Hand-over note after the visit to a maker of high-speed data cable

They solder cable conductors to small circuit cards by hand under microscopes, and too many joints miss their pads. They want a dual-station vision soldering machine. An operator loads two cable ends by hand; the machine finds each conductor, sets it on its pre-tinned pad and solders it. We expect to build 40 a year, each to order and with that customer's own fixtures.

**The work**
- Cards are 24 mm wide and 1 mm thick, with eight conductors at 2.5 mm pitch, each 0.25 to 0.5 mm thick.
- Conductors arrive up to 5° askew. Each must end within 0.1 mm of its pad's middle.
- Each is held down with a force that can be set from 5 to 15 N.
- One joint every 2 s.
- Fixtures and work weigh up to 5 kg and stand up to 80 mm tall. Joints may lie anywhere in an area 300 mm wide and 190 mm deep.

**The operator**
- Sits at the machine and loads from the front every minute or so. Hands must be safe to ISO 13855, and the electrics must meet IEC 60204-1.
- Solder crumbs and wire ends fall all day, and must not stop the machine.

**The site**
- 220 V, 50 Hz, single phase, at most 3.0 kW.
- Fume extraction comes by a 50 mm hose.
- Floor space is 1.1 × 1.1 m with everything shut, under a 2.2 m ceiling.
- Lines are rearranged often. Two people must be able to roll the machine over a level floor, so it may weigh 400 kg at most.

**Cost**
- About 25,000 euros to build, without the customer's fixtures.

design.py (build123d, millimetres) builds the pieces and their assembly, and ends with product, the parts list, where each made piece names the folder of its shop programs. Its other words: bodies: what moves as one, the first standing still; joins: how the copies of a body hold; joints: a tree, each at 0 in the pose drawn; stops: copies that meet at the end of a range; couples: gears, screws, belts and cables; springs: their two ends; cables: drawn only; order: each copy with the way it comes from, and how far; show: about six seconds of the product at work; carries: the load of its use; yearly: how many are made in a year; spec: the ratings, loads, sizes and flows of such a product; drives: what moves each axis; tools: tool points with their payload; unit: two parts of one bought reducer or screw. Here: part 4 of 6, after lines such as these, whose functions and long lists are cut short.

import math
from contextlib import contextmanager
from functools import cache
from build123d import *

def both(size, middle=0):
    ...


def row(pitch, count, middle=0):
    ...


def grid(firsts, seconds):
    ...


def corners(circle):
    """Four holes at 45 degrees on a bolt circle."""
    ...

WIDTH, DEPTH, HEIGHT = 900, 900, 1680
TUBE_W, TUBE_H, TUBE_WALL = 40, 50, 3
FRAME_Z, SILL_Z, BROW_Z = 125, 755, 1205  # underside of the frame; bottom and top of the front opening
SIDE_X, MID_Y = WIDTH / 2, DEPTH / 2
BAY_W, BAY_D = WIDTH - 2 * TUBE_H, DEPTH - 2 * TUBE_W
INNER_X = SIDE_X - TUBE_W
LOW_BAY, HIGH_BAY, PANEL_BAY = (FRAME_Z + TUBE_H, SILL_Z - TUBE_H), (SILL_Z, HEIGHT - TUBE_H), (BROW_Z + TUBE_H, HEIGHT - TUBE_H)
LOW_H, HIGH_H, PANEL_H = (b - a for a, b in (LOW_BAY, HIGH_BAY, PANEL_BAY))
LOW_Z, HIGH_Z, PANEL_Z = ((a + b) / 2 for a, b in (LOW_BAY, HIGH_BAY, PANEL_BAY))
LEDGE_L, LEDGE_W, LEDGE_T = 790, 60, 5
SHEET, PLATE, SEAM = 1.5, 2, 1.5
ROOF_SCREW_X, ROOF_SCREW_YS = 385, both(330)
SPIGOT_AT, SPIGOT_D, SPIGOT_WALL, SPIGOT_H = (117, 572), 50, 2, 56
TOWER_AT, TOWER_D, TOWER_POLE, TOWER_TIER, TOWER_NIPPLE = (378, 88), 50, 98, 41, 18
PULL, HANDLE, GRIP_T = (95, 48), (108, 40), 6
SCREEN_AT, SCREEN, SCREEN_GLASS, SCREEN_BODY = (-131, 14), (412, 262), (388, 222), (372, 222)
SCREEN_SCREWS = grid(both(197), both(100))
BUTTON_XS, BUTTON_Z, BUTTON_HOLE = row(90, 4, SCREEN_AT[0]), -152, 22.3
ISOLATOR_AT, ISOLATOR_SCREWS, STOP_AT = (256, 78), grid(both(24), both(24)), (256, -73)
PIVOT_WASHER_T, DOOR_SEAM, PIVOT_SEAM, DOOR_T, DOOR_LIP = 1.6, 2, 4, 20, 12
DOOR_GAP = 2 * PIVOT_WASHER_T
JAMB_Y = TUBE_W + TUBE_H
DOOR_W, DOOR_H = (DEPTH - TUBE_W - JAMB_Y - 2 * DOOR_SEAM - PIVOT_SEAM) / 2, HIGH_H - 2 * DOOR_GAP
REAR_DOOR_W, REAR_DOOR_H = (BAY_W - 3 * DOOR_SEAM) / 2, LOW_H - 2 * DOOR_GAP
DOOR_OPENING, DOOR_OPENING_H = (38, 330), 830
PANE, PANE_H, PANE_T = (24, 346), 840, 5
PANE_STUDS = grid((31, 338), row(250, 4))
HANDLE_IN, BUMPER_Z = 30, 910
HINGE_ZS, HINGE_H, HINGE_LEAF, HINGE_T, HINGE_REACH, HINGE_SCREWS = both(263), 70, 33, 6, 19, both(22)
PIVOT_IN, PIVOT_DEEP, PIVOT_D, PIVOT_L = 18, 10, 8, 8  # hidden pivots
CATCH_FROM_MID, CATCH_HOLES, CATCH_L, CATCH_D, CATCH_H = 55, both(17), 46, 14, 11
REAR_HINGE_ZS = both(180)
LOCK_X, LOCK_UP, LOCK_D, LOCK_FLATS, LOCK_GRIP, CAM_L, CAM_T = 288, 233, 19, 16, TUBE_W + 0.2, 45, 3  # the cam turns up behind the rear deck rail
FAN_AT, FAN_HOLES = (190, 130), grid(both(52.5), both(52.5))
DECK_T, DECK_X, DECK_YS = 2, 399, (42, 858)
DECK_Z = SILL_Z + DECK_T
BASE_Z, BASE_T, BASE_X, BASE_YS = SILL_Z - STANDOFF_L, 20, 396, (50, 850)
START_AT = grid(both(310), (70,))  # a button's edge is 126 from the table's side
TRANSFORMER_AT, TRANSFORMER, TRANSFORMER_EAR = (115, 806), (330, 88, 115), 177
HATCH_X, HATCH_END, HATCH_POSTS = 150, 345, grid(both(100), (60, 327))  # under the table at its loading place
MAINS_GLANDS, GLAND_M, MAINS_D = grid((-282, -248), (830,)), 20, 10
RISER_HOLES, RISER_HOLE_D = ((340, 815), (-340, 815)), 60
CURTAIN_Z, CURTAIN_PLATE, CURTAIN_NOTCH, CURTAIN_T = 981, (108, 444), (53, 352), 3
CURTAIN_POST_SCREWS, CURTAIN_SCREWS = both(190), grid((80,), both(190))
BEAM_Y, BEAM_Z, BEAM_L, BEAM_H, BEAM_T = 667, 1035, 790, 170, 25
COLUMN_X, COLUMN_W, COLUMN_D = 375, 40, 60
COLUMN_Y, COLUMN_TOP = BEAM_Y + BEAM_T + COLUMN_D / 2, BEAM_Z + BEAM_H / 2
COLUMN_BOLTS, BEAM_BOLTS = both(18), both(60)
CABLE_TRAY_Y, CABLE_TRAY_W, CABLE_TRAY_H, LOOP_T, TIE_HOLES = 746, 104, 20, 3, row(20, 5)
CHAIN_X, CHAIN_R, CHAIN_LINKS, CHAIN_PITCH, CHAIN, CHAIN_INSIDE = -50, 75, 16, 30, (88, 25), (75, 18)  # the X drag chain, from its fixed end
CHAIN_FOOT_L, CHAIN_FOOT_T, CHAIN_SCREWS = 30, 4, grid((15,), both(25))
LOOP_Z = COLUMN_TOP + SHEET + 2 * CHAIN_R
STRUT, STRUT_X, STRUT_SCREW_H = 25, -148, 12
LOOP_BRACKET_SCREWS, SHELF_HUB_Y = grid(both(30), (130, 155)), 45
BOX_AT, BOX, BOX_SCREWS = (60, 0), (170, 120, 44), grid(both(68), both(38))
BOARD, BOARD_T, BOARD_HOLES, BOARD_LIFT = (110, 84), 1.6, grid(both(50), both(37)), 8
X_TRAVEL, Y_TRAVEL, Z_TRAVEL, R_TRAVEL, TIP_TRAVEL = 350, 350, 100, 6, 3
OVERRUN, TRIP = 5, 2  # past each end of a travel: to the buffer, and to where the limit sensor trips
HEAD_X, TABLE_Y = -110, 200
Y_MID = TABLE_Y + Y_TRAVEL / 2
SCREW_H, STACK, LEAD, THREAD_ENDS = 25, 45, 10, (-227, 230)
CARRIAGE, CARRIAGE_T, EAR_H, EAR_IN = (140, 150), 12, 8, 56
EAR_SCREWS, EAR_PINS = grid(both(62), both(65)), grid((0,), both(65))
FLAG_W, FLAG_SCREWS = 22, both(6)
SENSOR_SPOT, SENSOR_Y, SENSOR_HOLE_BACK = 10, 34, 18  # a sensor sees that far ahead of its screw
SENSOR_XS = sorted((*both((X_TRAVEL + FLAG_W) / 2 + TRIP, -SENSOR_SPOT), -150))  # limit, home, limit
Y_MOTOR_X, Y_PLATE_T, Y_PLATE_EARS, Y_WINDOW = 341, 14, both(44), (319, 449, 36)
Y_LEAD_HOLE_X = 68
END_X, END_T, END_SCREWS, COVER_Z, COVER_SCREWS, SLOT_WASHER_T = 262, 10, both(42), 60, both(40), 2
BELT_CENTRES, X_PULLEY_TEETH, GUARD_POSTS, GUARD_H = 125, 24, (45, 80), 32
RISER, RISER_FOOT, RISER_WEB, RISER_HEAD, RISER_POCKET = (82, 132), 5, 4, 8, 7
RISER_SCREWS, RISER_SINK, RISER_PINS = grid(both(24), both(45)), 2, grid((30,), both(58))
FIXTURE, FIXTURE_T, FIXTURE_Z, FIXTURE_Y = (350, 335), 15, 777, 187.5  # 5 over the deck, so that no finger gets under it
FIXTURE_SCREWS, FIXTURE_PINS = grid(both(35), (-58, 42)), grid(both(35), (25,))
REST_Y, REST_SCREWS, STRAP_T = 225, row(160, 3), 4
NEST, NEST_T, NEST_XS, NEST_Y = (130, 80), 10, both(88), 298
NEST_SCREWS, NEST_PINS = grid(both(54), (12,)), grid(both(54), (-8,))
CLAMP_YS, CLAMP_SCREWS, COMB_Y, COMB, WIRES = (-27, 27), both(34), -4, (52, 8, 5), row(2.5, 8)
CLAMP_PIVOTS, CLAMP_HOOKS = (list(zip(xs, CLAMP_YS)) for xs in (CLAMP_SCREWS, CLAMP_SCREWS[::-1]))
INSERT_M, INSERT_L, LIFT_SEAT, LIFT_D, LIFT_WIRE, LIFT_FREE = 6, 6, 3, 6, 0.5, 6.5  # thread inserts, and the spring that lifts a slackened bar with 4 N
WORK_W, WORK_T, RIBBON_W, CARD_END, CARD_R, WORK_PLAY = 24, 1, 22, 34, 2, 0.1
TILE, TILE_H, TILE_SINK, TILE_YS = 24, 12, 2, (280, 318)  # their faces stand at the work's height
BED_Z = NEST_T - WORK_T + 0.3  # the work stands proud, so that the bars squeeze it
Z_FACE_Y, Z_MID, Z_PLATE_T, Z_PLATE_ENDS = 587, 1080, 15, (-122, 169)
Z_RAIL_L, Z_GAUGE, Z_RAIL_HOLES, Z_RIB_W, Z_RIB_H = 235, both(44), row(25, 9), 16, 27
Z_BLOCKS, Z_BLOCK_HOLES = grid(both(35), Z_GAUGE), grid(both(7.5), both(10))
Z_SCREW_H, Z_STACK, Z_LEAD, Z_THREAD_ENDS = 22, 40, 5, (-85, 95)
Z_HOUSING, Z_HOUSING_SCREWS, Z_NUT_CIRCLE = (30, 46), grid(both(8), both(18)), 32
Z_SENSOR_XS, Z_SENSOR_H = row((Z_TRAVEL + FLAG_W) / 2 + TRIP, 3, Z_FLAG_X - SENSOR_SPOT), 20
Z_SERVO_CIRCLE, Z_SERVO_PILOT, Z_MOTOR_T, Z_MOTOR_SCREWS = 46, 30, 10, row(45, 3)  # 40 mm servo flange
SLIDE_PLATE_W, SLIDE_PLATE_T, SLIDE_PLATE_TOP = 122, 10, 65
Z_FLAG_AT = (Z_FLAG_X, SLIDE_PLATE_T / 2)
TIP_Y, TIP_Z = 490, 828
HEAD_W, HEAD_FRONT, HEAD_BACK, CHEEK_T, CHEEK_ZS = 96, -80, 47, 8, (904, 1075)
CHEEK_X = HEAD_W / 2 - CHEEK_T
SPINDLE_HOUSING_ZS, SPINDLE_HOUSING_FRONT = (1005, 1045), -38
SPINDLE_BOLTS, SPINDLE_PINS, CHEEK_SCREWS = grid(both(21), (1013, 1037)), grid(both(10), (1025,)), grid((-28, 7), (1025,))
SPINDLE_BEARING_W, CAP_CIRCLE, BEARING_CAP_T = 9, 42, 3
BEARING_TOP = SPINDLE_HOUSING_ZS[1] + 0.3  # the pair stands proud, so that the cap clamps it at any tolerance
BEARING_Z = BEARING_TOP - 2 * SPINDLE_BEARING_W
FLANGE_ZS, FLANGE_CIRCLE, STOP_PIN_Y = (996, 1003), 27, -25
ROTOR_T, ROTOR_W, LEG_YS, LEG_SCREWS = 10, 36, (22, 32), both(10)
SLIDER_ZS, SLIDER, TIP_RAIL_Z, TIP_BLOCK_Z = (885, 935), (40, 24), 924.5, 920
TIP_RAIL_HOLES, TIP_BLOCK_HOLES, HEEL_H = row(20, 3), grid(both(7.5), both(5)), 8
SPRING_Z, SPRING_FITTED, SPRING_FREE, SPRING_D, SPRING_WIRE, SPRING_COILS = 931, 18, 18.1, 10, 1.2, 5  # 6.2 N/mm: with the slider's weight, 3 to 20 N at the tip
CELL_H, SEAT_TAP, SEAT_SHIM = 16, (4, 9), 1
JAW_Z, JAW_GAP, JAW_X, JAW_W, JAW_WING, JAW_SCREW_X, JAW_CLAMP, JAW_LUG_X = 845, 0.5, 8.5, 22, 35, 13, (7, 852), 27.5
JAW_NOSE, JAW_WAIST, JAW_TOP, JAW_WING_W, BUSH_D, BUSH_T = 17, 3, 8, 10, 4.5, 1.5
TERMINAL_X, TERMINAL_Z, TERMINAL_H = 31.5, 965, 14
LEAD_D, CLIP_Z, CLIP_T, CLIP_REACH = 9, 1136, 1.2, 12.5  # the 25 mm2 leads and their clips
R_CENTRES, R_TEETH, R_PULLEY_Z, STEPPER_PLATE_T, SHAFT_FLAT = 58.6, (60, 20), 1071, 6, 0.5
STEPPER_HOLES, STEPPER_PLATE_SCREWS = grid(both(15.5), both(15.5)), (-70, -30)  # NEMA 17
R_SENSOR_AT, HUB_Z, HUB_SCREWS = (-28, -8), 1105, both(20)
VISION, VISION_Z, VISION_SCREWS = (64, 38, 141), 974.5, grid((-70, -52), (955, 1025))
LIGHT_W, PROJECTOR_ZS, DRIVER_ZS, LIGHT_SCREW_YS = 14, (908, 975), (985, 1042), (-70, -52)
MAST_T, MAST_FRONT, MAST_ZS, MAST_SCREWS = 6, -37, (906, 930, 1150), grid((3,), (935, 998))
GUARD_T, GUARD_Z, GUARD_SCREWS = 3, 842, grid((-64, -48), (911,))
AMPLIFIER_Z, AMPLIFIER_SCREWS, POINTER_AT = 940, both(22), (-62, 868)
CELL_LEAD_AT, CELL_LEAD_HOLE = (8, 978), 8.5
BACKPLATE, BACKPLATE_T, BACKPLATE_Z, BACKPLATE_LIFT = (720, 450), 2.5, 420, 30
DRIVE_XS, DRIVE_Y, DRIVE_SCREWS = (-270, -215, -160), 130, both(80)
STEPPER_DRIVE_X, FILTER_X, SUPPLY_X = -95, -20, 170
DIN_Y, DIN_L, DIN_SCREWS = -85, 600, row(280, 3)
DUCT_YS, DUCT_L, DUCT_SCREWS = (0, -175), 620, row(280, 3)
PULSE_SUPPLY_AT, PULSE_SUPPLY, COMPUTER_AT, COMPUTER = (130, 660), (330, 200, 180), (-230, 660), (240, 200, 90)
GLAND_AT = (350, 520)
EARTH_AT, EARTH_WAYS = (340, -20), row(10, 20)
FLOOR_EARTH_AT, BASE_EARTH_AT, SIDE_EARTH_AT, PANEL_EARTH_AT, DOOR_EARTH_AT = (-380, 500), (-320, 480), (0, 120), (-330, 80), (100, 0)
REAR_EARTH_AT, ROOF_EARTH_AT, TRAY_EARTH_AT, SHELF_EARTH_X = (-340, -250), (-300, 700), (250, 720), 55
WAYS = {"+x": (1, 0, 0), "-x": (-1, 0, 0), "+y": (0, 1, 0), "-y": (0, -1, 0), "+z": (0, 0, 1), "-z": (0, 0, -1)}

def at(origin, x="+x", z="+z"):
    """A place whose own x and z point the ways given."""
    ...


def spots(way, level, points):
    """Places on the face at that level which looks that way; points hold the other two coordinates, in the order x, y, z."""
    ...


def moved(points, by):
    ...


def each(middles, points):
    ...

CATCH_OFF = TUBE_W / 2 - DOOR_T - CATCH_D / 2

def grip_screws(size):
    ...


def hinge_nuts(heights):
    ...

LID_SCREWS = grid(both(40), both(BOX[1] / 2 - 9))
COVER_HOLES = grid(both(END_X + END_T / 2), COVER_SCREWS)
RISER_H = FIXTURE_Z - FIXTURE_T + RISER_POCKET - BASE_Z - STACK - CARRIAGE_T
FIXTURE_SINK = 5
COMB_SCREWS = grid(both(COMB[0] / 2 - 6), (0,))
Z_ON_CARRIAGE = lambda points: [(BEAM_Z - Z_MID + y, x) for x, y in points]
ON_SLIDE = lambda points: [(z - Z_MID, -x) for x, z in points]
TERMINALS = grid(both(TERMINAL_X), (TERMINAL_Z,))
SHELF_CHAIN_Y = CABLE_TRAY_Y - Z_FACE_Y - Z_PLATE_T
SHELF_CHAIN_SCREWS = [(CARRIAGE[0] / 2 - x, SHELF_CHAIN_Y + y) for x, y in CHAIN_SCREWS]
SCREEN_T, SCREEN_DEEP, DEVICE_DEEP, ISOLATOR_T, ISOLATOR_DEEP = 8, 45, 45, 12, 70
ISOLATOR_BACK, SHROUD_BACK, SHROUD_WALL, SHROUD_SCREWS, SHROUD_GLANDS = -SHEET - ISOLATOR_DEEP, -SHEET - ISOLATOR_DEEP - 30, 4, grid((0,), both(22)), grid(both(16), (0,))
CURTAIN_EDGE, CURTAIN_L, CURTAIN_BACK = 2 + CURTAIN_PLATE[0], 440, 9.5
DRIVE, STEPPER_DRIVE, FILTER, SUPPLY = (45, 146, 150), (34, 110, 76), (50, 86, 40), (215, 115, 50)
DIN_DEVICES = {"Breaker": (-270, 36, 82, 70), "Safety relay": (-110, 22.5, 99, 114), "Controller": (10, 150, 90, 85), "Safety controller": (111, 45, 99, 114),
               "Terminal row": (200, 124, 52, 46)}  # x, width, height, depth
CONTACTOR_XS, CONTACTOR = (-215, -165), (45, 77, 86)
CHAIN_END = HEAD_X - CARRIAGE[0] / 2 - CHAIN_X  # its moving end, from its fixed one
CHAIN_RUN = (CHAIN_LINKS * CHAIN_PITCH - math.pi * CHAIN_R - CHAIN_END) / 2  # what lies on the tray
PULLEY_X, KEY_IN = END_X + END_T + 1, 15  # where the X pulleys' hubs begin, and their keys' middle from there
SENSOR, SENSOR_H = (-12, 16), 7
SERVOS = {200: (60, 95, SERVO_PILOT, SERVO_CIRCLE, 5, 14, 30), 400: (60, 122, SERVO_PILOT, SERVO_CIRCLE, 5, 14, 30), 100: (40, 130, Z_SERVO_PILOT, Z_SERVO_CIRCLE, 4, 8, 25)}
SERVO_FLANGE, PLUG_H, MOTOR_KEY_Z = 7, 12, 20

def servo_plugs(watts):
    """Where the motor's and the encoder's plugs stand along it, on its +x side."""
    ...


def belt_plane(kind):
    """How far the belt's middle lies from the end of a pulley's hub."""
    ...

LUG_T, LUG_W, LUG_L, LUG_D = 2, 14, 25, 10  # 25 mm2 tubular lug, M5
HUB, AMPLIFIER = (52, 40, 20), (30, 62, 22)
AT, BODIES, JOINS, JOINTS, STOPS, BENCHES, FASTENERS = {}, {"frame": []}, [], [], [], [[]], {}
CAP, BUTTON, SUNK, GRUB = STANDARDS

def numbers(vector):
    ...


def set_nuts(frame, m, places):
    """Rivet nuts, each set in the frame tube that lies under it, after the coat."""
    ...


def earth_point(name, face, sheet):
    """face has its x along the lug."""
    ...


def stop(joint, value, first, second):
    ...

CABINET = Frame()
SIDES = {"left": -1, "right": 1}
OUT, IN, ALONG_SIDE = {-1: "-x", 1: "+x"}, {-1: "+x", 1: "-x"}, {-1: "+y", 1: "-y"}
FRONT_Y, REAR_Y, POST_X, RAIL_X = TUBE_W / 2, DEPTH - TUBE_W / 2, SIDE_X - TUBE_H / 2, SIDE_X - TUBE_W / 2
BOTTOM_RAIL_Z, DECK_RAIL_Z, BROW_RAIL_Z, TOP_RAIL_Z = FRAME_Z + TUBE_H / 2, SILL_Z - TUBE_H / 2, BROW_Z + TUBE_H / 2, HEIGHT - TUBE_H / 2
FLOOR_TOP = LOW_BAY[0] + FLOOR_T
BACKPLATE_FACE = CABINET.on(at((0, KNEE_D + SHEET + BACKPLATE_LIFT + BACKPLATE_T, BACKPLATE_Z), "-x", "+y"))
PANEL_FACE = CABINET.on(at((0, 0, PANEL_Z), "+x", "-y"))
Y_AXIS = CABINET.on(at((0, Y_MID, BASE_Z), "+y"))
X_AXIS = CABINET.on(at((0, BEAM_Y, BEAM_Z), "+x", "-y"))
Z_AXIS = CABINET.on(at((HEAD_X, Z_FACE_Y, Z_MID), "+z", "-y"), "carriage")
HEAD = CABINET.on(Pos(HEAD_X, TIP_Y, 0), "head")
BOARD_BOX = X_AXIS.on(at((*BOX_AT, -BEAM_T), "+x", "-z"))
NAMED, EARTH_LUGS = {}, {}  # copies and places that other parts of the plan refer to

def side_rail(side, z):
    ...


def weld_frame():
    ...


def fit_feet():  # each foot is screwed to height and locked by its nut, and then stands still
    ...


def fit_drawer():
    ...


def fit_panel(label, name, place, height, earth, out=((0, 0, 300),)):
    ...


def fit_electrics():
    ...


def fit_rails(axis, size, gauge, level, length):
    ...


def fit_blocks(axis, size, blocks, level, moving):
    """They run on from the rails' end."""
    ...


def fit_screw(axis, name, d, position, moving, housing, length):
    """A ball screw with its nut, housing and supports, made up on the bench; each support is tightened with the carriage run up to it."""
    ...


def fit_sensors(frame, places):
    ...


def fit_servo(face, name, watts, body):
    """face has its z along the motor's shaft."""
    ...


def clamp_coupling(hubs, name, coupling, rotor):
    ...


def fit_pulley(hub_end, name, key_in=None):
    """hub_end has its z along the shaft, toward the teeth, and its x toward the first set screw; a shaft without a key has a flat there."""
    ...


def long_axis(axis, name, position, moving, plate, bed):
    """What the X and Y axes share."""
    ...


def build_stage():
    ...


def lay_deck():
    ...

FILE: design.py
def build_table():
    table = CABINET.on(Pos(0, TABLE_Y, FIXTURE_Z), "table")
    foot = table.on(Pos(0, 0, RISER_POCKET - FIXTURE_T - RISER_H))
    foot.dowel(6, 12, spots("+z", -7.5, RISER_PINS), NAMED["y"]["plate"])
    riser = foot.put("Table riser")
    foot.screw(BUTTON, 5, 12, spots("+z", RISER_FOOT - RISER_SINK, RISER_SCREWS), 40)
    foot.dowel(6, 12, spots("+z", RISER_H - 7, FIXTURE_PINS), riser)
    CABINET.put("Service hatch", Pos(0, 0, SILL_Z), travel=2, then=[(0, -HATCH_END, 0)])
    CABINET.screw(BUTTON, 5, 10, spots("+z", DECK_Z, HATCH_POSTS))
    plate = table.put("Fixture plate", Pos(0, 0, -FIXTURE_T))
    table.screw(CAP, 5, 12, spots("+z", -FIXTURE_SINK, FIXTURE_SCREWS))
    rest = table.put("Cable rest", Pos(0, REST_Y - TABLE_Y, 0))
    table.screw(SUNK, 4, 10, spots("+z", STRAP_T, grid(REST_SCREWS, (REST_Y - TABLE_Y,))))
    table.put_along("Ceramic tile", spots("+z", -TILE_SINK, [(0, y - TABLE_Y) for y in TILE_YS]), glue=plate)
    for x in NEST_XS:
        nest = table.on(Pos(x, NEST_Y - TABLE_Y, 0))
        nest.dowel(6, 16, spots("+z", -8, NEST_PINS), plate)
        bed = nest.put("Nest")
        nest.screw(CAP, 4, 12, spots("+z", NEST_T - 4.5, NEST_SCREWS))
        nest.put_along("Thread insert", spots("+z", NEST_T - LIFT_SEAT, CLAMP_PIVOTS) + spots("+z", NEST_T, CLAMP_HOOKS), 15)
        nest.put_along("Lift spring", spots("+z", NEST_T - LIFT_SEAT, CLAMP_PIVOTS), 15)
        nest.put("Wire comb", Pos(0, COMB_Y, NEST_T + 1 - COMB[2]))
        nest.screw(SUNK, 3, 10, spots("+z", NEST_T + 1, moved(COMB_SCREWS, (0, COMB_Y))))
        for work, under in (("Paddle card", bed), ("Cable end", bed + rest)):
            nest.put(work, Pos(0, 0, BED_Z), rests=under)
        nest.put("Clamp bar", [at((0, y, BED_Z + WORK_T), "+x" if y < 0 else "-x") for y in CLAMP_YS])
        nest.put_along("Thumb screw", spots("+z", BED_Z + WORK_T + STRAP_T, grid(CLAMP_SCREWS, CLAMP_YS)))

def build_bridge():
    for x, post in zip(both(COLUMN_X), NAMED["posts"]):
        X_AXIS.dowel(8, 24, spots("+z", -BEAM_T - 12, [(x, 0)]), [post])
    with X_AXIS.bench("beam", travel=200):
        shaft, carriage = long_axis(X_AXIS, "x", HEAD_X, "carriage", "X carriage", X_AXIS.put("Beam"))
        X_AXIS.put("X end plate", at((-END_X - END_T, 0, 0), "+y", "+x"))
        plate = X_AXIS.on(at((END_X, 0, 0), "+y", "+x"))
        face = plate.on(at((BELT_CENTRES, SCREW_H, 0), "-y"))
        with plate.bench("x drive", travel=60):
            plate.put("X motor plate")
            fit_servo(face, "x", 400, "x motor")
        X_AXIS.screw(CAP, 5, 35, spots("-z", -BEAM_T, grid((-END_X - END_T / 2,), END_SCREWS)))
        slots = spots("-z", -BEAM_T, grid((END_X + END_T / 2,), END_SCREWS))
        X_AXIS.put_along("Slot washer", slots)
        X_AXIS.screw(CAP, 5, 40, [p * Pos(0, 0, SLOT_WASHER_T) for p in slots])
        face.joint("x motor", "hinge", "x motor", (0, 0, 0), "+z")
        hubs = PULLEY_X - END_X
        for y, name, body, key_in in ((BELT_CENTRES, "X motor", "x motor", MOTOR_KEY_Z - hubs), (0, "X screw", "x screw", KEY_IN)):
            NAMED[name] = fit_pulley(plate.on(at((y, SCREW_H, hubs), "+y"), body), name, key_in)
        BENCHES[-1].append({"put": plate.fit("X belt", Pos(0, SCREW_H, hubs + belt_plane("HTD"))), "in_place": "wound"})  # an endless belt, slipped on while the motor plate is slack
        plate.put_along("Guard standoff", spots("+z", END_T, grid(GUARD_POSTS, (SCREW_H,))))
        plate.put("Belt guard", at((0, SCREW_H, END_T + GUARD_H + SHEET), "+x", "-z"))
        plate.screw(BUTTON, 4, 8, spots("+z", END_T + GUARD_H + SHEET, grid(GUARD_POSTS, (SCREW_H,))))
        X_AXIS.put("X cover", Pos(0, 0, COVER_Z))
        X_AXIS.screw(BUTTON, 4, 8, spots("+z", COVER_Z + PLATE, COVER_HOLES))
        carriage.dowel(6, 16, spots("+z", CARRIAGE_T + EAR_H - 8, EAR_PINS), NAMED["x"]["plate"])
    X_AXIS.screw(CAP, 8, 35, spots("+z", -9, grid(both(COLUMN_X), BEAM_BOLTS)))
    with CABINET.bench("cable tray"):
        tray = CABINET.put("Cable tray", Pos(0, CABLE_TRAY_Y, COLUMN_TOP))
        CABINET.put_along("Clinch nut M5", spots("-z", COLUMN_TOP, moved(CHAIN_SCREWS, (CHAIN_X, CABLE_TRAY_Y))), press=tray)
        earth_point("cable tray", CABINET.on(Pos(*TRAY_EARTH_AT, COLUMN_TOP + SHEET)), tray)
    CABINET.screw(BUTTON, 5, 10, spots("+z", COLUMN_TOP + SHEET, grid(both(COLUMN_X), [COLUMN_Y + y for y in COLUMN_BOLTS])))
    CABINET.screw(BUTTON, 5, 12, spots("-y", CABLE_TRAY_Y + CABLE_TRAY_W / 2 - SHEET, [(STRUT_X, COLUMN_TOP + STRUT_SCREW_H)]))
    with BOARD_BOX.bench("board box"):
        box = BOARD_BOX.put("Board box")
        BOARD_BOX.put_along("Clinch nut M3", spots("-z", BOX[2] - SHEET, LID_SCREWS), 15, [(BOX[0], 0, 0)], press=box)
        BOARD_BOX.put("Board standoff", spots("+z", 0, BOARD_HOLES), "-z", 20, press=box)
        BOARD_BOX.put("Bridge board", Pos(0, 0, BOARD_LIFT))
        BOARD_BOX.screw(BUTTON, 3, 6, spots("+z", BOARD_LIFT + BOARD_T, BOARD_HOLES))
    BOARD_BOX.screw(BUTTON, 4, 8, spots("+z", SHEET, BOX_SCREWS), 70)
    BOARD_BOX.put("Board lid", Pos(0, 0, BOX[2]))
    BOARD_BOX.screw(BUTTON, 3, 6, spots("+z", BOX[2] + SHEET, LID_SCREWS))


LOOP_SHELF = CABINET.on(at((HEAD_X, Z_FACE_Y + Z_PLATE_T, LOOP_Z), "-x", "-z"), "carriage")
SHELF_HUB = LOOP_SHELF.on(at((0, SHELF_HUB_Y, 0), "-x", "-z"))
SHELF_LUG = LOOP_SHELF.on(at((-SHELF_EARTH_X, SHELF_CHAIN_Y, 0), "+x", "-z"))


def fit_hub(face, length):
    face.put("Sensor hub")
    face.screw(CAP, 3, length, spots("+z", HUB[2] - 3, grid(HUB_SCREWS, (0,))))


def build_lift():
    with Z_AXIS.bench("lift", travel=120):
        Z_AXIS.put("Z back plate")
        fit_rails(Z_AXIS, 12, Z_GAUGE, Z_RIB_H, 10)
        fit_blocks(Z_AXIS, 12, Z_BLOCKS, Z_RIB_H, "head")
        fit_sensors(Z_AXIS, spots("+y", Z_GAUGE[1] + Z_RIB_W / 2, grid(Z_SENSOR_XS, (Z_SENSOR_H,))))
        shaft = fit_screw(Z_AXIS, "z", 12, 0, "head", "Z nut housing", Z_HOUSING[0])
        hubs = shaft.on(Pos(0, 0, Z_PLATE_ENDS[1] - 34))
        coupling = hubs.put("Z coupling")
        plate = Z_AXIS.on(at((Z_PLATE_ENDS[1], 0, 0), "+y", "+x"))
        plate.put("Z motor plate")
        plate.screw(CAP, 5, 16, spots("+z", Z_MOTOR_T - 4, grid(Z_MOTOR_SCREWS, (-Z_PLATE_T / 2,))))
        rotor = fit_servo(plate.on(at((0, Z_SCREW_H, Z_MOTOR_T), "-y", "-z")), "z", 100, "z screw")
        clamp_coupling(hubs, "Z", coupling, rotor)
        with LOOP_SHELF.bench("shelf", "+y"):
            shelf = LOOP_SHELF.put("Loop bracket")
            LOOP_SHELF.put_along("Clinch nut M5", spots("+z", LOOP_T, SHELF_CHAIN_SCREWS), press=shelf)
            SHELF_LUG.put("Earth lug")
            SHELF_LUG.screw(BUTTON, 4, 6, [Pos(0, 0, 1)])
        LOOP_SHELF.screw(BUTTON, 4, 12, spots("+y", LOOP_T, [(x, LOOP_Z - Z_MID - z) for x, z in LOOP_BRACKET_SCREWS]))
        fit_hub(SHELF_HUB, 20)
    Z_AXIS.screw(CAP, 5, 25, spots("+z", -5.5, Z_ON_CARRIAGE(EAR_SCREWS)))
    chain = CABINET.on(Pos(CHAIN_X, CABLE_TRAY_Y, COLUMN_TOP + SHEET))
    ends = chain.fit("Drag chain fixed end") + chain.on(Pos(CHAIN_END, 0, 2 * CHAIN_R), "carriage").fit("Drag chain moving end")
    chain.step(ends, travel=CABLE_TRAY_H + 5, then=[(0, 200, 0)])
    chain.screw(SUNK, 5, 10, spots("+z", CHAIN_FOOT_T, CHAIN_SCREWS))
    LOOP_SHELF.screw(SUNK, 5, 10, spots("-z", -CHAIN_FOOT_T, SHELF_CHAIN_SCREWS))
    slide = Z_AXIS.on(Pos(0, 0, Z_STACK), "head")
    plate = slide.put("Z slide plate")
    slide.screw(CAP, 3, 8, spots("+z", SLIDE_PLATE_T - 5, each(Z_BLOCKS, Z_BLOCK_HOLES)))
    slide.screw(CAP, 4, 12, spots("+z", SLIDE_PLATE_T - 5, Z_HOUSING_SCREWS))
    flag = slide.on(spots("+y", SLIDE_PLATE_W / 2, [Z_FLAG_AT])[0] * Rot(0, 0, 180))
    flag.put("Z flag")
    flag.screw(CAP, 3, 8, spots("+z", PLATE, grid(FLAG_SCREWS, (0,))))
    slide.dowel(6, 16, spots("+z", SLIDE_PLATE_T - 8, ON_SLIDE(SPINDLE_PINS)), plate)
    for x, z in TERMINALS:
        post = HEAD.on(at((x, HEAD_BACK, z), "-z", "-y"))
        post.put("Terminal insulator")
        post.put("Through lug", Pos(0, 0, TERMINAL_H))
        post.screw(CAP, 5, 8, spots("+z", TERMINAL_H + LUG_T, [(0, 0)]))
        clip = HEAD.on(at((x, HEAD_BACK, CLIP_Z), "+x" if x < 0 else "-x", "-y"))
        clip.put("Lead clip")
        clip.screw(BUTTON, 4, 12, spots("+z", 2 * CLIP_T, [(CLIP_REACH, 0)]))
    fit_hub(HEAD.on(at((0, HEAD_BACK, HUB_Z), "+x", "-y")), 25)
    Z_AXIS.joint("z", "slide", "head", (0, 0, Z_SCREW_H), "+x", both(Z_TRAVEL / 2 + OVERRUN))


def build_rotor():
    """What turns with the spindle, and the sprung tip under it."""
    rotor, tip, under = HEAD.on(body="rotor"), HEAD.on(body="tip"), FLANGE_ZS[0] - ROTOR_T
    rotor.put("Rotor plate", Pos(0, 0, under))
    rotor.put("Spindle", Pos(0, 0, FLANGE_ZS[0]))
    rotor.screw(SUNK, 3, 16, spots("+z", FLANGE_ZS[1], corners(FLANGE_CIRCLE)))
    rotor.put("Load cell", Pos(0, 0, under - CELL_H), "-z")
    rotor.put("Seat shim", Pos(0, 0, under - CELL_H - SEAT_SHIM), "-z")
    rotor.put("Spring seat", Pos(0, 0, SPRING_Z + SPRING_FITTED), "-z")
    rotor.put("Tip spring", Pos(0, 0, SPRING_Z), "-z")
    guide = rotor.on(at((0, LEG_YS[0], TIP_RAIL_Z), "+z", "-y"))
    with rotor.bench("follow-up", "-z", 60):
        leg = rotor.put("Rotor leg", Pos(0, 0, SLIDER_ZS[0]))
        fit_rails(guide, 9, (0,), 0, 10)
        fit_blocks(guide, 9, [(TIP_BLOCK_Z - TIP_RAIL_Z, 0)], 0, "tip")
        slider = tip.put("Insulating slider", Pos(0, 0, SLIDER_ZS[0]), "-y")
        tip.screw(CAP, 3, 16, spots("-y", 10.5 - SLIDER[1] / 2, moved(TIP_BLOCK_HOLES, (0, TIP_BLOCK_Z))))
    rotor.screw(CAP, 4, 12, spots("+z", FLANGE_ZS[0] - 4.5, grid(LEG_SCREWS, (sum(LEG_YS) / 2,))))
    jaws = [tip.on(Rot(0, 0, turn)) for turn in (0, 180)]
    with tip.bench("electrode holder", "-z"):
        electrode = tip.put("Electrode", Pos(0, 0, TIP_Z))
        for jaw, turn in zip(jaws, (90, -90)):
            jaw.put("Electrode jaw", Pos(0, 0, JAW_Z), "+x", clamp=electrode)
            jaw.put("Cable lug", Pos(JAW_LUG_X, 0, SLIDER_ZS[0]) * Rot(0, 0, turn))
            jaw.screw(CAP, 5, 10, spots("+z", SLIDER_ZS[0] + LUG_T, [(JAW_LUG_X, 0)]))
        for jaw in jaws:
            cross = spots("+x", JAW_X, [(-JAW_CLAMP[0], JAW_CLAMP[1])])
            jaw.put_along("Insulating bush", cross)
            jaw.screw(CAP, 3, 20, [cross[0] * Pos(0, 0, BUSH_T)])
    tip.screw(CAP, 4, 20, spots("-z", SLIDER_ZS[0] - JAW_TOP, grid(both(JAW_SCREW_X), (0,))), 70)
    rotor.joint("tip", "slide", "tip", (0, LEG_YS[0], TIP_BLOCK_Z), "+z", (0, TIP_TRAVEL))
    for value in (0, TIP_TRAVEL):
        stop("tip", value, slider, leg)


def build_head():
    rotor, low = HEAD.on(body="rotor"), SPINDLE_HOUSING_ZS[0]
    with HEAD.bench("spindle unit", "-y", 120):
        housing = HEAD.put("Spindle housing", Pos(0, 0, low))
        HEAD.dowel(4, 24, spots("-z", low + 9, [(0, STOP_PIN_Y)]), housing)
        fit_sensors(HEAD, [at((*R_SENSOR_AT, low), "-y", "-z")])
        for z in (BEARING_Z, BEARING_Z + SPINDLE_BEARING_W):
            HEAD.step(HEAD.fit("Spindle bearing outer ring", Pos(0, 0, z)) + rotor.fit("Spindle bearing inner ring", Pos(0, 0, z)))
        HEAD.put("Bearing cap", Pos(0, 0, BEARING_TOP))
        HEAD.screw(SUNK, 3, 10, spots("+z", BEARING_TOP + BEARING_CAP_T, corners(CAP_CIRCLE)))
        with HEAD.bench("rotor", "-z", 90):
            build_rotor()
        rotor.put("Spindle nut", Pos(0, 0, BEARING_TOP))
        NAMED["Spindle"] = fit_pulley(rotor.on(at((0, 0, R_PULLEY_Z), "-y", "-z")), "Spindle")
    HEAD.screw(CAP, 5, 80, spots("-y", SPINDLE_HOUSING_FRONT + 14, SPINDLE_BOLTS))
    HEAD.joint("r", "hinge", "rotor", (0, 0, BEARING_Z + SPINDLE_BEARING_W), "+z", both(R_TRAVEL))
    plate_at = lambda x, z: at((x, 0, z), "+y", "+x")
    with HEAD.bench("right cheek", "+x", 100):
        HEAD.put("Right cheek", plate_at(CHEEK_X, CHEEK_ZS[0]))
        HEAD.put("Vision sensor", way="-x")
        HEAD.screw(CAP, 4, 16, spots("+x", HEAD_W / 2, VISION_SCREWS))
    with HEAD.bench("left cheek", "-x", 60):
        HEAD.put("Left cheek", plate_at(-HEAD_W / 2, CHEEK_ZS[0]))
        for name, zs in (("Line projector", PROJECTOR_ZS), ("Projector driver", DRIVER_ZS)):
            HEAD.put(name, way="+x")
            HEAD.screw(CAP, 4, 16, spots("-x", -HEAD_W / 2, grid(LIGHT_SCREW_YS, (sum(zs) / 2,))))
    for side in (-1, 1):
        HEAD.screw(CAP, 5, 12, spots(OUT[side], side * (HEAD_W / 2 - 5), CHEEK_SCREWS))
    face = HEAD.on(at((0, -R_CENTRES, CHEEK_ZS[1] + STEPPER_PLATE_T), "+x", "-z"))
    with HEAD.bench("stepper", travel=40):
        HEAD.put("Stepper plate", Pos(0, 0, CHEEK_ZS[1]))
        NAMED["r"] = {"motor": face.fit("Stepper stator") + face.on(body="r motor").fit("Stepper rotor")}
        HEAD.step(NAMED["r"]["motor"])
        face.screw(CAP, 3, 10, spots("+z", STEPPER_PLATE_T, STEPPER_HOLES))
        NAMED["Stepper"] = fit_pulley(HEAD.on(at((0, -R_CENTRES, R_PULLEY_Z), "-y", "-z"), "r motor"), "Stepper")
    HEAD.joint("r motor", "hinge", "r motor", (0, -R_CENTRES, CHEEK_ZS[1]), "+z")
    BENCHES[-1].append({"put": HEAD.fit("R belt", at((0, 0, R_PULLEY_Z - belt_plane("GT2")), "-y")), "in_place": "wound"})  # an endless belt, slipped on while the stepper plate is slack
    HEAD.screw(CAP, 4, 16, spots("+z", CHEEK_ZS[1] + STEPPER_PLATE_T, grid(both(CHEEK_X + CHEEK_T / 2), STEPPER_PLATE_SCREWS)))
    HEAD.put("Cable mast", plate_at(HEAD_W / 2, MAST_ZS[0]), "+x")
    HEAD.screw(BUTTON, 5, 12, spots("+x", HEAD_W / 2 + MAST_T, MAST_SCREWS))
    HEAD.put_along("Lead grommet", spots("+x", HEAD_W / 2 + MAST_T, [CELL_LEAD_AT]), 20)
    amplifier = HEAD.on(at((SLIDE_PLATE_W / 2, HEAD_BACK + SLIDE_PLATE_T / 2, AMPLIFIER_Z), "-y", "+x"))
    amplifier.step(amplifier.fit("Amplifier case") + amplifier.fit("Amplifier face"))
    amplifier.screw(CAP, 3, 25, spots("+z", AMPLIFIER[2] - 4, grid((0,), AMPLIFIER_SCREWS)))
    wall = HEAD_W / 2 + GUARD_T
    with HEAD.bench("guard", "-y", 150):
        HEAD.put("Tip guard", at((0, HEAD_FRONT - 2 * GUARD_T, GUARD_Z), "-x", "+y"))
        HEAD.put("Laser pointer", at((-wall, *POINTER_AT), "+y", "-x"), "-x")
        HEAD.screw(CAP, 3, 8, spots("+x", -HEAD_W / 2, [POINTER_AT]))
    for side in (-1, 1):
        HEAD.screw(BUTTON, 3, 10, spots(OUT[side], side * wall, GUARD_SCREWS))


def fit_controls():
    face = PANEL_FACE

    def device(name, point, level=0):
        face.put_along(name, spots("+z", level, [point]), 60)
        face.put_along("Panel nut", spots("-z", -SHEET, [point]), 60)

    screen = face.fit("Screen case", Pos(*SCREEN_AT, 0)) + face.fit("Screen glass", Pos(*SCREEN_AT, 0))
    face.step(screen, travel=60)
    JOINS.append([*screen, "glue"])  # bonded by the monitor's maker
    face.screw(BUTTON, 4, 6, spots("-z", -SHEET, moved(SCREEN_SCREWS, SCREEN_AT)))
    for name, x in zip(("Power button", "Data port", "Data port", "Reset button"), BUTTON_XS):
        device(name, (x, BUTTON_Z))
    face.put("Stop collar", Pos(*STOP_AT, 0))
    device("Emergency stop", STOP_AT, 2)
    isolator = face.on(Pos(*ISOLATOR_AT, 0))
    isolator.put("Isolator switch", way="-z")
    plate, knob = isolator.fit("Isolator plate"), isolator.on(body="main switch").fit("Isolator knob")
    isolator.step(plate + knob)
    isolator.joint("main switch", "hinge", "main switch", (0, 0, ISOLATOR_T), "-z", (0, 90), holds_by=knob + plate)
    for value in (0, 90):
        stop("main switch", value, knob, plate)
    isolator.screw(BUTTON, 4, 20, spots("+z", ISOLATOR_T - 4, ISOLATOR_SCREWS))
    isolator.put("Isolator shroud", way="-z", travel=80)
    isolator.screw(CAP, 4, 12, spots("-z", ISOLATOR_BACK - SHROUD_WALL, SHROUD_SCREWS), 50)
    isolator.put_along("Cable gland", spots("-z", SHROUD_BACK, SHROUD_GLANDS))


def close_in():
    for side in (-1, 1):
        curtain = CABINET.on(at((side * BAY_W / 2, 0, CURTAIN_Z), "+y", IN[side]))
        set_nuts(curtain, 4, spots("+z", 0, grid((TUBE_W / 2,), CURTAIN_POST_SCREWS)))
        with curtain.bench(f"curtain {OUT[side]}"):
            curtain.step(curtain.fit("Curtain body") + curtain.fit("Curtain lens"))
            curtain.put("Curtain plate")
            curtain.screw(SUNK, 4, 10, spots("+z", CURTAIN_T, CURTAIN_SCREWS))
        curtain.screw(SUNK, 4, 12, spots("+z", CURTAIN_T, grid((TUBE_W / 2,), CURTAIN_POST_SCREWS)))
    fit_panel("control panel", "Control panel", at((0, 0, PANEL_Z), "-x", "+y"), PANEL_H, PANEL_EARTH_AT)
    fit_controls()
    fit_panel("rear panel", "Rear panel", at((0, DEPTH, HIGH_Z), "+x", "-y"), HIGH_H, REAR_EARTH_AT)
    top = CABINET.on(Pos(0, 0, HEIGHT))
    with top.bench("roof"):
        roof = top.put("Roof", at((0, MID_Y, 0), "-x", "-z"))
        top.put("Fume spigot", Pos(*SPIGOT_AT, 0), weld=roof)
        earth_point("roof", top.on(at((*ROOF_EARTH_AT, -SHEET), "+y", "-z")), roof)
    top.screw(BUTTON, 5, 8, spots("+z", 0, grid(both(ROOF_SCREW_X), [MID_Y + y for y in ROOF_SCREW_YS])))
    tiers = [top.fit(f"Tower tier {colour}", Pos(*TOWER_AT, TOWER_POLE + k * TOWER_TIER))[0] for k, colour in enumerate(TOWER_COLOURS)]
    top.step(top.fit("Tower pole", Pos(*TOWER_AT, 0)) + tiers)
    top.put_along("Tower nut", spots("-z", -SHEET - LEDGE_T, [TOWER_AT]), 250, [(0, 300, 0), (300, 0, 0)])


TOWER_COLOURS = {"yellow": "#f5d400", "blue": "#1a1ae0", "red": "#e01414", "green": "#14c814"}
PIVOT_RANGE = 134.3


def hang_door(name, piece, place, width, height, catch, hinges=(), post=None, locked=False):
    """A door's x runs from its hinged edge, its z points inward; one without hinges turns on hidden pivots until it meets the post."""
    fixed = CABINET.on(place)
    leaf, up = fixed.on(body=name), "+y" if fixed.way("+y")[2] > 0 else "-y"
    sign, down = WAYS[up][1], "-y" if up == "+y" else "+y"
    lock = leaf.on(at((LOCK_X, sign * LOCK_UP, 0), up))
    plug = lock.on(body=f"{name} lock")
    pivots = [spots(way, level * (height / 2 + DOOR_GAP), [(PIVOT_IN, PIVOT_DEEP)]) for way, level in ((up, -sign), (down, sign))]
    if post:
        for pivot in pivots:
            set_nuts(fixed, 5, pivot)
        for k in range(2):
            fixed.put_along("Pivot washer", [pivots[0][0] * Pos(0, 0, k * PIVOT_WASHER_T)])
    else:
        set_nuts(fixed, 5, spots("-z", 0, each(grid((-HINGE_REACH - DOOR_SEAM / 2,), hinges), grid((0,), HINGE_SCREWS))))
    with leaf.bench(name, "-z", 60):
        sheet = leaf.put(piece)
        if not post:
            leaf.put_along("Clinch nut M5", spots("+z", SHEET, hinge_nuts(hinges)), press=sheet)
        if locked:
            barrel = lock.fit("Lock case") + plug.fit("Lock plug")
            lock.step(barrel, "-z", 60)
            lock.put("Cam lock nut", Pos(0, 0, SHEET), travel=60)
            earth_point(name, leaf.on(at((*DOOR_EARTH_AT, SHEET), "-x")), sheet)
            leaf.put("Fan", Pos(*FAN_AT, SHEET))
            filter_face = leaf.on(at((*FAN_AT, 0), "+x", "-z"))
            filter_face.put("Fan filter")
            filter_face.screw(BUTTON, 4, 20, spots("+z", 8, FAN_HOLES))
        else:
            leaf.put_along("Window stud", spots("+z", SHEET, PANE_STUDS), weld=sheet)
            leaf.put("Window frame", Pos(0, 0, SHEET))
            leaf.put("Window pane", Pos(0, 0, 2 * SHEET))
            leaf.put_along("Flange nut", spots("+z", 2 * SHEET + PANE_T, PANE_STUDS))
        leaf.put("Door handle", at((width - HANDLE_IN, 0, 0), "+y"), "-z")
        leaf.screw(BUTTON, 4, 6, spots("+z", SHEET, grid((width - HANDLE_IN,), grip_screws(HANDLE))))
    if post:
        fixed.put("Pivot washer", pivots[1][0] * Pos(0, 0, PIVOT_WASHER_T), "-z")
        for pivot, travel in zip(pivots, (250, 500)):
            out = [(0, 0, 26), (600, 0, 0), (0, 0, 150)]
            fixed.put_along("Pivot bush", pivot, travel, out)
            fixed.screw(BUTTON, 5, 20, [pivot[0] * Pos(0, 0, PIVOT_L)], travel, out)
        fixed.joint(name, "hinge", name, (PIVOT_IN, 0, PIVOT_DEEP), "+y", (0, PIVOT_RANGE))
        stop(name, PIVOT_RANGE, sheet, post)
    else:
        for y in hinges:
            hinge = fixed.on(at((-DOOR_SEAM / 2, y, 0), "+x", "-z"))
            leaves = hinge.fit("Hinge frame leaf"), hinge.on(body=name).fit("Hinge door leaf")
            hinge.step(leaves[0] + leaves[1])
            for side, body, length in ((-1, "frame", 16), (1, name, 10)):
                hinge.on(body=body).screw(SUNK, 5, length, spots("+z", HINGE_T, grid((side * HINGE_REACH,), HINGE_SCREWS)))
        fixed.joint(name, "hinge", name, (-DOOR_SEAM / 2, 0, -HINGE_T), "+y", (0, 180), **({"after": {plug.body: 90}} if locked else {}))
        stop(name, 180, leaves[1], leaves[0])
    if locked:
        plug.put("Lock cam", Pos(0, 0, LOCK_GRIP), travel=10, then=[(300, 0, 0)])
        plug.screw(BUTTON, 5, 8, [Pos(0, 0, LOCK_GRIP + CAM_T)], then=[(300, 0, 0)])
        lock.joint(plug.body, "hinge", plug.body, (0, 0, LOCK_D), "+z", (0, 90), holds_by=barrel[::-1])
        for value in (0, 90):
            stop(plug.body, value, barrel[1:], barrel)
    stop(name, 0, sheet, catch)
    return leaf, sheet


def fit_catch(rail, x, way="-z"):
    """Under a rail, or on it."""
    catch = CABINET.on(rail * at((x, CATCH_OFF, WAYS[way][2] * TUBE_H / 2), "+x", way))
    set_nuts(catch, 4, spots("+z", 0, grid(CATCH_HOLES, (0,))))
    copy = catch.put("Door catch")
    catch.screw(SUNK, 4, 20, spots("+z", CATCH_H, grid(CATCH_HOLES, (0,))))
    return copy


def shut_cabinet():
    for word, side in SIDES.items():
        catch = fit_catch(Pos(0, REAR_Y, DECK_RAIL_Z), side * CATCH_FROM_MID)
        place = at((side * (BAY_W / 2 - DOOR_SEAM), DEPTH, LOW_Z), IN[side], "-y")
        hang_door(f"{word} cabinet door", f"{word.title()} rear door", place, REAR_DOOR_W, REAR_DOOR_H, catch, REAR_HINGE_ZS, locked=True)


def fit_low_catches():  # a guard door is held and watched at both ends, so that it can't be twisted open
    for side, x in grid((-1, 1), both(CATCH_FROM_MID)):
        fit_catch(side_rail(side, DECK_RAIL_Z), x, "+z")


def hang_doors():
    for word, side in SIDES.items():
        front, rear = (fit_catch(side_rail(side, TOP_RAIL_Z), k * side * CATCH_FROM_MID) for k in (1, -1))
        hang_door(f"{word} back door", "Pivoted door", at((side * SIDE_X, DEPTH - TUBE_W - PIVOT_SEAM, HIGH_Z), "-y", IN[side]), DOOR_W, DOOR_H, rear, post=NAMED["rear_posts"][side])
        leaf, sheet = hang_door(f"{word} front door", "Hinged door", at((side * SIDE_X, JAMB_Y + DOOR_SEAM, HIGH_Z), "+y", IN[side]), DOOR_W, DOOR_H, front, HINGE_ZS)
    leaf.put("Door bumper", at((DOOR_OPENING[1] + 7, HIGH_Z - BUMPER_Z, 0), "+x", "-z"), "-z", glue=sheet)


weld_frame()
fit_feet()
fit_drawer()
for which, hand in SIDES.items():
    fit_panel(f"{which} panel", "Side panel", at((hand * SIDE_X, MID_Y, LOW_Z), ALONG_SIDE[hand], IN[hand]), LOW_H, SIDE_EARTH_AT, [(0, 0, 40), (-hand * DEPTH, 0, 0)])
fit_electrics()
shut_cabinet()
build_stage()
fit_low_catches()
lay_deck()
build_table()
build_bridge()
build_lift()
build_head()
close_in()
hang_doors()


# ---------------------------------------------------------------- cables

CABLES, BEND = [], 3.3  # bend radius in diameters
POWER, SIGNAL, MOTOR, EARTH = "black rubber", "grey plastic", "#d86010 plastic", "#9cc020 plastic"
ARMOURED = "#a8acb0 plastic"  # 3 x 2.5 mm2 in an earthed steel braid, under a clear sheath
DOOR_LOOP_YS, DOOR_LOOP_DROP, DOOR_LOOP_R = (690, 760), 120, 30


def cable(d, finish, *route):
    """route: corners as (x, y, z) or (x, y, z, radius); a body's name among them holds for those that follow."""
    body, path = "frame", []
    for item in route:
        if isinstance(item, str):
            body = item
        else:
            path.append((body, Vector(*item[:3]), item[3] if len(item) > 3 else BEND * d))
    legs = [(b[1] - a[1]).normalized() for a, b in zip(path, path[1:])]
    through = [(*path[0][:2], legs[0])]
    for (body, corner, radius), before, after in zip(path[1:], legs, legs[1:]):
        reach = radius * math.tan(math.radians(before.get_angle(after)) / 2)
        through += [(body, corner - before * reach, before), (body, corner + after * reach, after)]
    through.append((*path[-1][:2], legs[-1]))
    kept = [p for p, previous in zip(through, [None] + through) if previous is None or (p[1] - previous[1]).length > 0.5]
    CABLES.append({"d": d, "finish": finish, "through": [[body, [round(v, 2) for v in point], numbers(way)] for body, point, way in kept]})


def backplate(x, y, z):
    return BACKPLATE_FACE.point(x, y, z)


def head(*points):
    return [HEAD.point(*p[:3]) + list(p[3:]) for p in points]


def socket(name, across=0, up=0):
    """A point on the front of a device in the cabinet, and one before it."""
    if name in DIN_DEVICES:
        x, y, depth = DIN_DEVICES[name][0], DIN_Y, DIN_DEVICES[name][3]
    else:
        x, y, depth = {"X drive": (DRIVE_XS[0], DRIVE_Y, DRIVE[2]), "Z drive": (DRIVE_XS[1], DRIVE_Y, DRIVE[2]), "Y drive": (DRIVE_XS[2], DRIVE_Y, DRIVE[2]),
                       "Stepper drive": (STEPPER_DRIVE_X, DRIVE_Y, STEPPER_DRIVE[2]), "Contactor": (CONTACTOR_XS[0], DIN_Y, CONTACTOR[2]),
                       "Mains filter": (FILTER_X, DRIVE_Y, FILTER[2]), "Power supply": (SUPPLY_X, DRIVE_Y, SUPPLY[2])}[name]
    return [backplate(x + across, y + up, depth), backplate(x + across, y + up, DRIVE[2] + 45)]


def on_top(middle, size, x, y, rise=70):
    """A socket on top of a box on the floor, and a point over it."""
    return [(middle[0] + x, middle[1] + y, FLOOR_TOP + size[2] + z) for z in (0, rise)]


def riser(side, k, top):
    """Up through the k-th place in a deck grommet."""
    x, y = moved(sorted(grid(row(10, 4), row(10, 4)), key=lambda p: math.hypot(*p) > 20), RISER_HOLES[side < 0])[k]
    return [(x, y, 560), (x, y, top)]


def door_loop(x, z):
    """A hanging loop behind a cabinet door, which pays out as the door swings right back."""
    (near, far), low = DOOR_LOOP_YS, z - DOOR_LOOP_DROP
    return [(x, y, level, DOOR_LOOP_R) for y, level in ((near, z), (near, low), (far, low), (far, z))]

def wire_backplate():
    drive_foot, rail_top = DRIVE_Y - DRIVE[1] / 2, lambda name: DIN_Y + DIN_DEVICES[name][2] / 2
    ends = {"breaker": rail_top("Breaker"), "relay": rail_top("Safety relay"), "controller": rail_top("Controller"), "safety": rail_top("Safety controller"), "terminals": rail_top("Terminal row"), "contactor": DIN_Y + CONTACTOR[1] / 2,
            "drive": drive_foot, "stepper": DRIVE_Y - STEPPER_DRIVE[1] / 2, "filter": DRIVE_Y - FILTER[1] / 2, "supply": DRIVE_Y - SUPPLY[1] / 2}
    upper = [("breaker", -270, "filter", -30, 14), ("filter", -10, "terminals", 150, 14), ("terminals", 190, "supply", 230, 14), ("supply", 90, "terminals", 170, 19),
             ("contactor", -210, "drive", -270, 19), ("contactor", -210, "drive", -150, 19), ("contactor", -210, "drive", -210, 24), ("relay", -104, "stepper", -104, 24),
             ("controller", -50, "stepper", -90, 19), ("controller", -30, "drive", -170, 29), ("drive", -170, "drive", -210, 35), ("drive", -230, "drive", -270, 35),
             ("safety", 110, "drive", -150, 35), ("safety", 110, "drive", -230, 29), ("drive", -230, "drive", -250, 24), ("safety", 130, "stepper", -90, 29)]  # safe torque off, and the stepper's enable
    lower = [("terminals", 150, "contactor", -170, 14), ("contactor", -170, "contactor", -210, 19), ("terminals", 170, "controller", 70, 19), ("terminals", 190, "relay", -110, 24),
             ("relay", -110, "contactor", -170, 29), ("relay", -110, "contactor", -210, 34), ("controller", -50, "relay", -110, 19),
             ("terminals", 210, "safety", 130, 29), ("relay", -110, "safety", 110, 14), ("safety", 110, "controller", 50, 34)]
    for wires, duct, end in ((upper, DUCT_YS[0], lambda name: ends[name]), (lower, DUCT_YS[1], lambda name: 2 * DIN_Y - ends[name])):
        for first, x0, second, x1, z in wires:
            turns = [backplate(x0, duct, z), backplate(x1, duct, z)] if x0 != x1 else []
            cable(4, POWER, backplate(x0, end(first), z), *turns, backplate(x1, end(second), z))
    inlet = (*GLAND_AT, LOW_BAY[0] + 26)
    for source, gland, entry in zip(([inlet, (*GLAND_AT, 420)], socket("Breaker")), MAINS_GLANDS, SHROUD_GLANDS):
        x, z, top = ISOLATOR_AT[0] + entry[0], PANEL_Z + ISOLATOR_AT[1], 1604 - entry[0] / 2
        cable(MAINS_D, ARMOURED, *source, (*gland, 560), (*gland, top), (x, 320, top), (x, 220, z), (x, -ISOLATOR_BACK, z))
    ways = [[backplate(EARTH_AT[0], EARTH_AT[1] + y, z) for z in (12, 150)] for y in EARTH_WAYS]
    cable(4, EARTH, *ways[0], (GLAND_AT[0], GLAND_AT[1] - 5, ways[0][1][2]), (GLAND_AT[0], GLAND_AT[1] - 5, inlet[2]))
    detours = {"control panel": [*riser(-1, 11, 1618), (-PANEL_EARTH_AT[0], 300, 1618)], "rear panel": riser(-1, 1, 820), "roof": riser(-1, 12, 1600), "cable tray": riser(1, 12, COLUMN_TOP + 90),
               **{f"{word} cabinet door": [(side * 370, 530, LOW_Z), *door_loop(side * 370, LOW_Z)] for word, side in SIDES.items()}}
    for way, (name, lug) in zip(ways[1:], EARTH_LUGS.items()):
        cable(4, EARTH, *way, *detours.get(name, []), lug.body, lug.point(70, 0, 40), lug.point(48, 0, 2.5), lug.point(18, 0, 2.5))
    cases = [socket(name, 16, -30)[::-1] for name in ("X drive", "Z drive", "Y drive", "Mains filter", "Power supply")]
    cases.append([(-60, 520, 430), *on_top(PULSE_SUPPLY_AT, PULSE_SUPPLY, -140, -75)[::-1]])
    cases.append([*riser(1, 14, DECK_Z + 40), (TRANSFORMER_AT[0] + TRANSFORMER[0] / 2, riser(1, 14, 0)[0][1], DECK_Z + 40)])
    cases.append([*riser(1, 13, COLUMN_TOP + 70), *x_loop(LANES["earth"])[0], SHELF_LUG.point(70, 0, CHAIN[1] / 2), SHELF_LUG.point(48, 0, 2.5), SHELF_LUG.point(18, 0, 2.5)])
    for way, route in zip(ways[1 + len(EARTH_LUGS):], cases):
        cable(4, EARTH, *way, *route)
    cable(4, SIGNAL, *socket("Safety controller", 15, -14), (0, 520, 430), *on_top(PULSE_SUPPLY_AT, PULSE_SUPPLY, -80, -75)[::-1])
    cable(8, POWER, *socket("Contactor"), (250, 520, 430), *on_top(PULSE_SUPPLY_AT, PULSE_SUPPLY, 120, -75)[::-1])
    cable(5, SIGNAL, *socket("Controller", -60, 14), (20, 520, 430), *on_top(PULSE_SUPPLY_AT, PULSE_SUPPLY, -110, -75)[::-1])
    cable(5, POWER, *socket("Terminal row", 0, -14), *on_top(COMPUTER_AT, COMPUTER, 40, -80)[::-1])
    cable(5, SIGNAL, *socket("Controller", 66, -14), *on_top(COMPUTER_AT, COMPUTER, 90, -80)[::-1])
    for side in (-1, 1):
        door, z = f"{'left' if side < 0 else 'right'} cabinet door", LOW_Z - side * FAN_AT[1]
        x, y = side * (BAY_W / 2 - DOOR_SEAM - FAN_AT[0] + 60), DEPTH - 14
        cable(4, POWER, *socket("Terminal row", -8 * side, 14), (side * 380, 640, max(z, 460)), *door_loop(side * 380, z), door, (side * 365, y - 20, z, 25), (x + side * 40, y, z), (x, y, z))


def wire_panel():
    def to_device(d, k, source, point, depth):
        z = 1586 - 7 * k
        cable(d, SIGNAL, *source, *riser(-1, k, z), (point[0], 300, z), (point[0], 160, PANEL_Z + point[1]), PANEL_FACE.point(*point, -depth))

    to_device(7, 2, on_top(COMPUTER_AT, COMPUTER, -60, 80), SCREEN_AT, SCREEN_DEEP)
    to_device(5, 3, socket("Safety relay", 5, 14), STOP_AT, DEVICE_DEEP - 2)
    sources = socket("Controller", 50, 14), on_top(COMPUTER_AT, COMPUTER, -30, 80), on_top(COMPUTER_AT, COMPUTER, 0, 80), socket("Safety relay", 5, 0)
    for k, (source, x) in enumerate(zip(sources, BUTTON_XS)):
        to_device(4, 4 + k, source, (x, BUTTON_Z), DEVICE_DEEP)
    cable(5, SIGNAL, *socket("Controller", 35, 14), *riser(-1, 8, 1622), (*TOWER_AT, 1622), (*TOWER_AT, HEIGHT))
    catch_x, catch_z = SIDE_X - DOOR_T - CATCH_D, HIGH_BAY[1] - CATCH_H / 2
    for side in (-1, 1):
        x, top = side * (BAY_W / 2 + CURTAIN_BACK / 2), CURTAIN_Z + CURTAIN_L / 2
        cable(4, SIGNAL, *socket("Safety controller", -15, 7 * side), *riser(side, 9, 1500), (x, 720, 1570), (x, 122, 1570), (x, 122, top))
        cable(4, SIGNAL, *socket("Safety controller", -5, 7 * side), *riser(side, 10, catch_z), (side * (catch_x - 40), MID_Y + CATCH_FROM_MID, catch_z), (side * catch_x, MID_Y + CATCH_FROM_MID, catch_z))
        x, low_z, beside = side * (catch_x + CATCH_D / 2), SILL_Z + CATCH_H / 2, side * (DECK_X + INNER_X) / 2
        cable(4, SIGNAL, *socket("Safety controller", 5, 7 * side), *riser(side, 15, SILL_Z - 30), (beside, 800, SILL_Z - 30), (beside, 800, low_z), (x, 740, low_z), (x, MID_Y + CATCH_FROM_MID + CATCH_L / 2, low_z))
        for z in (low_z, catch_z):
            cable(4, SIGNAL, *[(x, y, z) for y in both(CATCH_FROM_MID - CATCH_L / 2, MID_Y)])
    y, z = DEPTH - DOOR_T - CATCH_D, LOW_BAY[1] - CATCH_H / 2
    cable(4, SIGNAL, *socket("Safety relay", 0, 20), (CATCH_FROM_MID, y - 14, 600), (CATCH_FROM_MID, y - 14, z), (CATCH_FROM_MID, y, z))
    cable(4, SIGNAL, *[(x, y + CATCH_D / 2, z) for x in both(CATCH_FROM_MID - CATCH_L / 2)])


def wire_table():
    under = BASE_Z - BASE_T - 4
    for k, u in enumerate(SENSOR_XS):
        start, turn = Y_AXIS.point(u + SENSOR[0], SENSOR_Y, SENSOR_H / 2), Y_AXIS.point(u - 20.3, SENSOR_Y, SENSOR_H / 2)
        cable(2.5, SIGNAL, *socket("Controller", 20 - 8 * k, 0), (turn[0] + 6 * k, 470, under), (*turn[:2], under), turn, start)
    for x, y in START_AT:
        cable(4, SIGNAL, *socket("Safety controller", -x / 50, 18), (x / 2.3, 490, under), (x, 400, under), (x, y, under), (x, y, DECK_Z - 30))
    for d, finish, along, up in zip((7, 6), (MOTOR, SIGNAL), servo_plugs(200), (-60, 60)):
        y, z = Y_MID + Y_MOTOR_X - along, BASE_Z + SCREW_H
        hole = (Y_LEAD_HOLE_X, y)
        cable(d, finish, *socket("Y drive", 0, up), (*hole, DRIVE_Y + BACKPLATE_Z + up), (*hole, z), (SERVOS[200][0] / 2 + PLUG_H, y, z))


LANES = {"leads": (-32, -21.5), "Z servo": (-12.5, 16.5), "stepper": (-5.5, 23.5), "earth": 0, "trunk": 8.5, "camera": 30}  # across the drag chain: power before the earth wire, signals behind it


def x_loop(lane):
    """Along the tray, through the drag chain and onto the carriage's shelf."""
    y, high = CABLE_TRAY_Y + lane, LOOP_Z + CHAIN[1] / 2
    low, bend = high - 2 * CHAIN_R, CHAIN_X - CHAIN_RUN - CHAIN_R
    return [(200, y, low + 40), (110, y, low), (CHAIN_X, y, low), (bend, y, low, CHAIN_R), "carriage", (bend, y, high, CHAIN_R), (CHAIN_X + CHAIN_END, y, high)], y, high


def z_loop(lane, x, y, z):
    """On from the shelf in an arch, down to that point of the head."""
    route, lane_y, high = x_loop(lane)
    back, top = Z_FACE_Y + 60, LOOP_Z + 220
    radius = (back - TIP_Y - y) / 2
    return [*route, (HEAD_X + x, lane_y, high), (HEAD_X + x, back, high), (HEAD_X + x, back, top, radius), "head", *head((x, y, top, radius), (x, y, z))]


def roll_chain():
    """The side bands of the links between the drag chain's ends, which roll with the cables."""
    d, far = (CHAIN[0] - CHAIN_INSIDE[0]) / 2 - 0.5, CHAIN_X - CHAIN_RUN - CHAIN_R
    low, high, start = LOOP_Z + CHAIN[1] / 2 - 2 * CHAIN_R, LOOP_Z + CHAIN[1] / 2, CHAIN_X - CHAIN_PITCH / 2
    for y in both((CHAIN[0] + CHAIN_INSIDE[0]) / 4, CABLE_TRAY_Y):
        for out in row(d, 4):
            cable(d, "black plastic", (start, y, low - out), (far - out, y, low - out, CHAIN_R + out), "carriage", (far - out, y, high + out, CHAIN_R + out), (start + CHAIN_END, y, high + out))
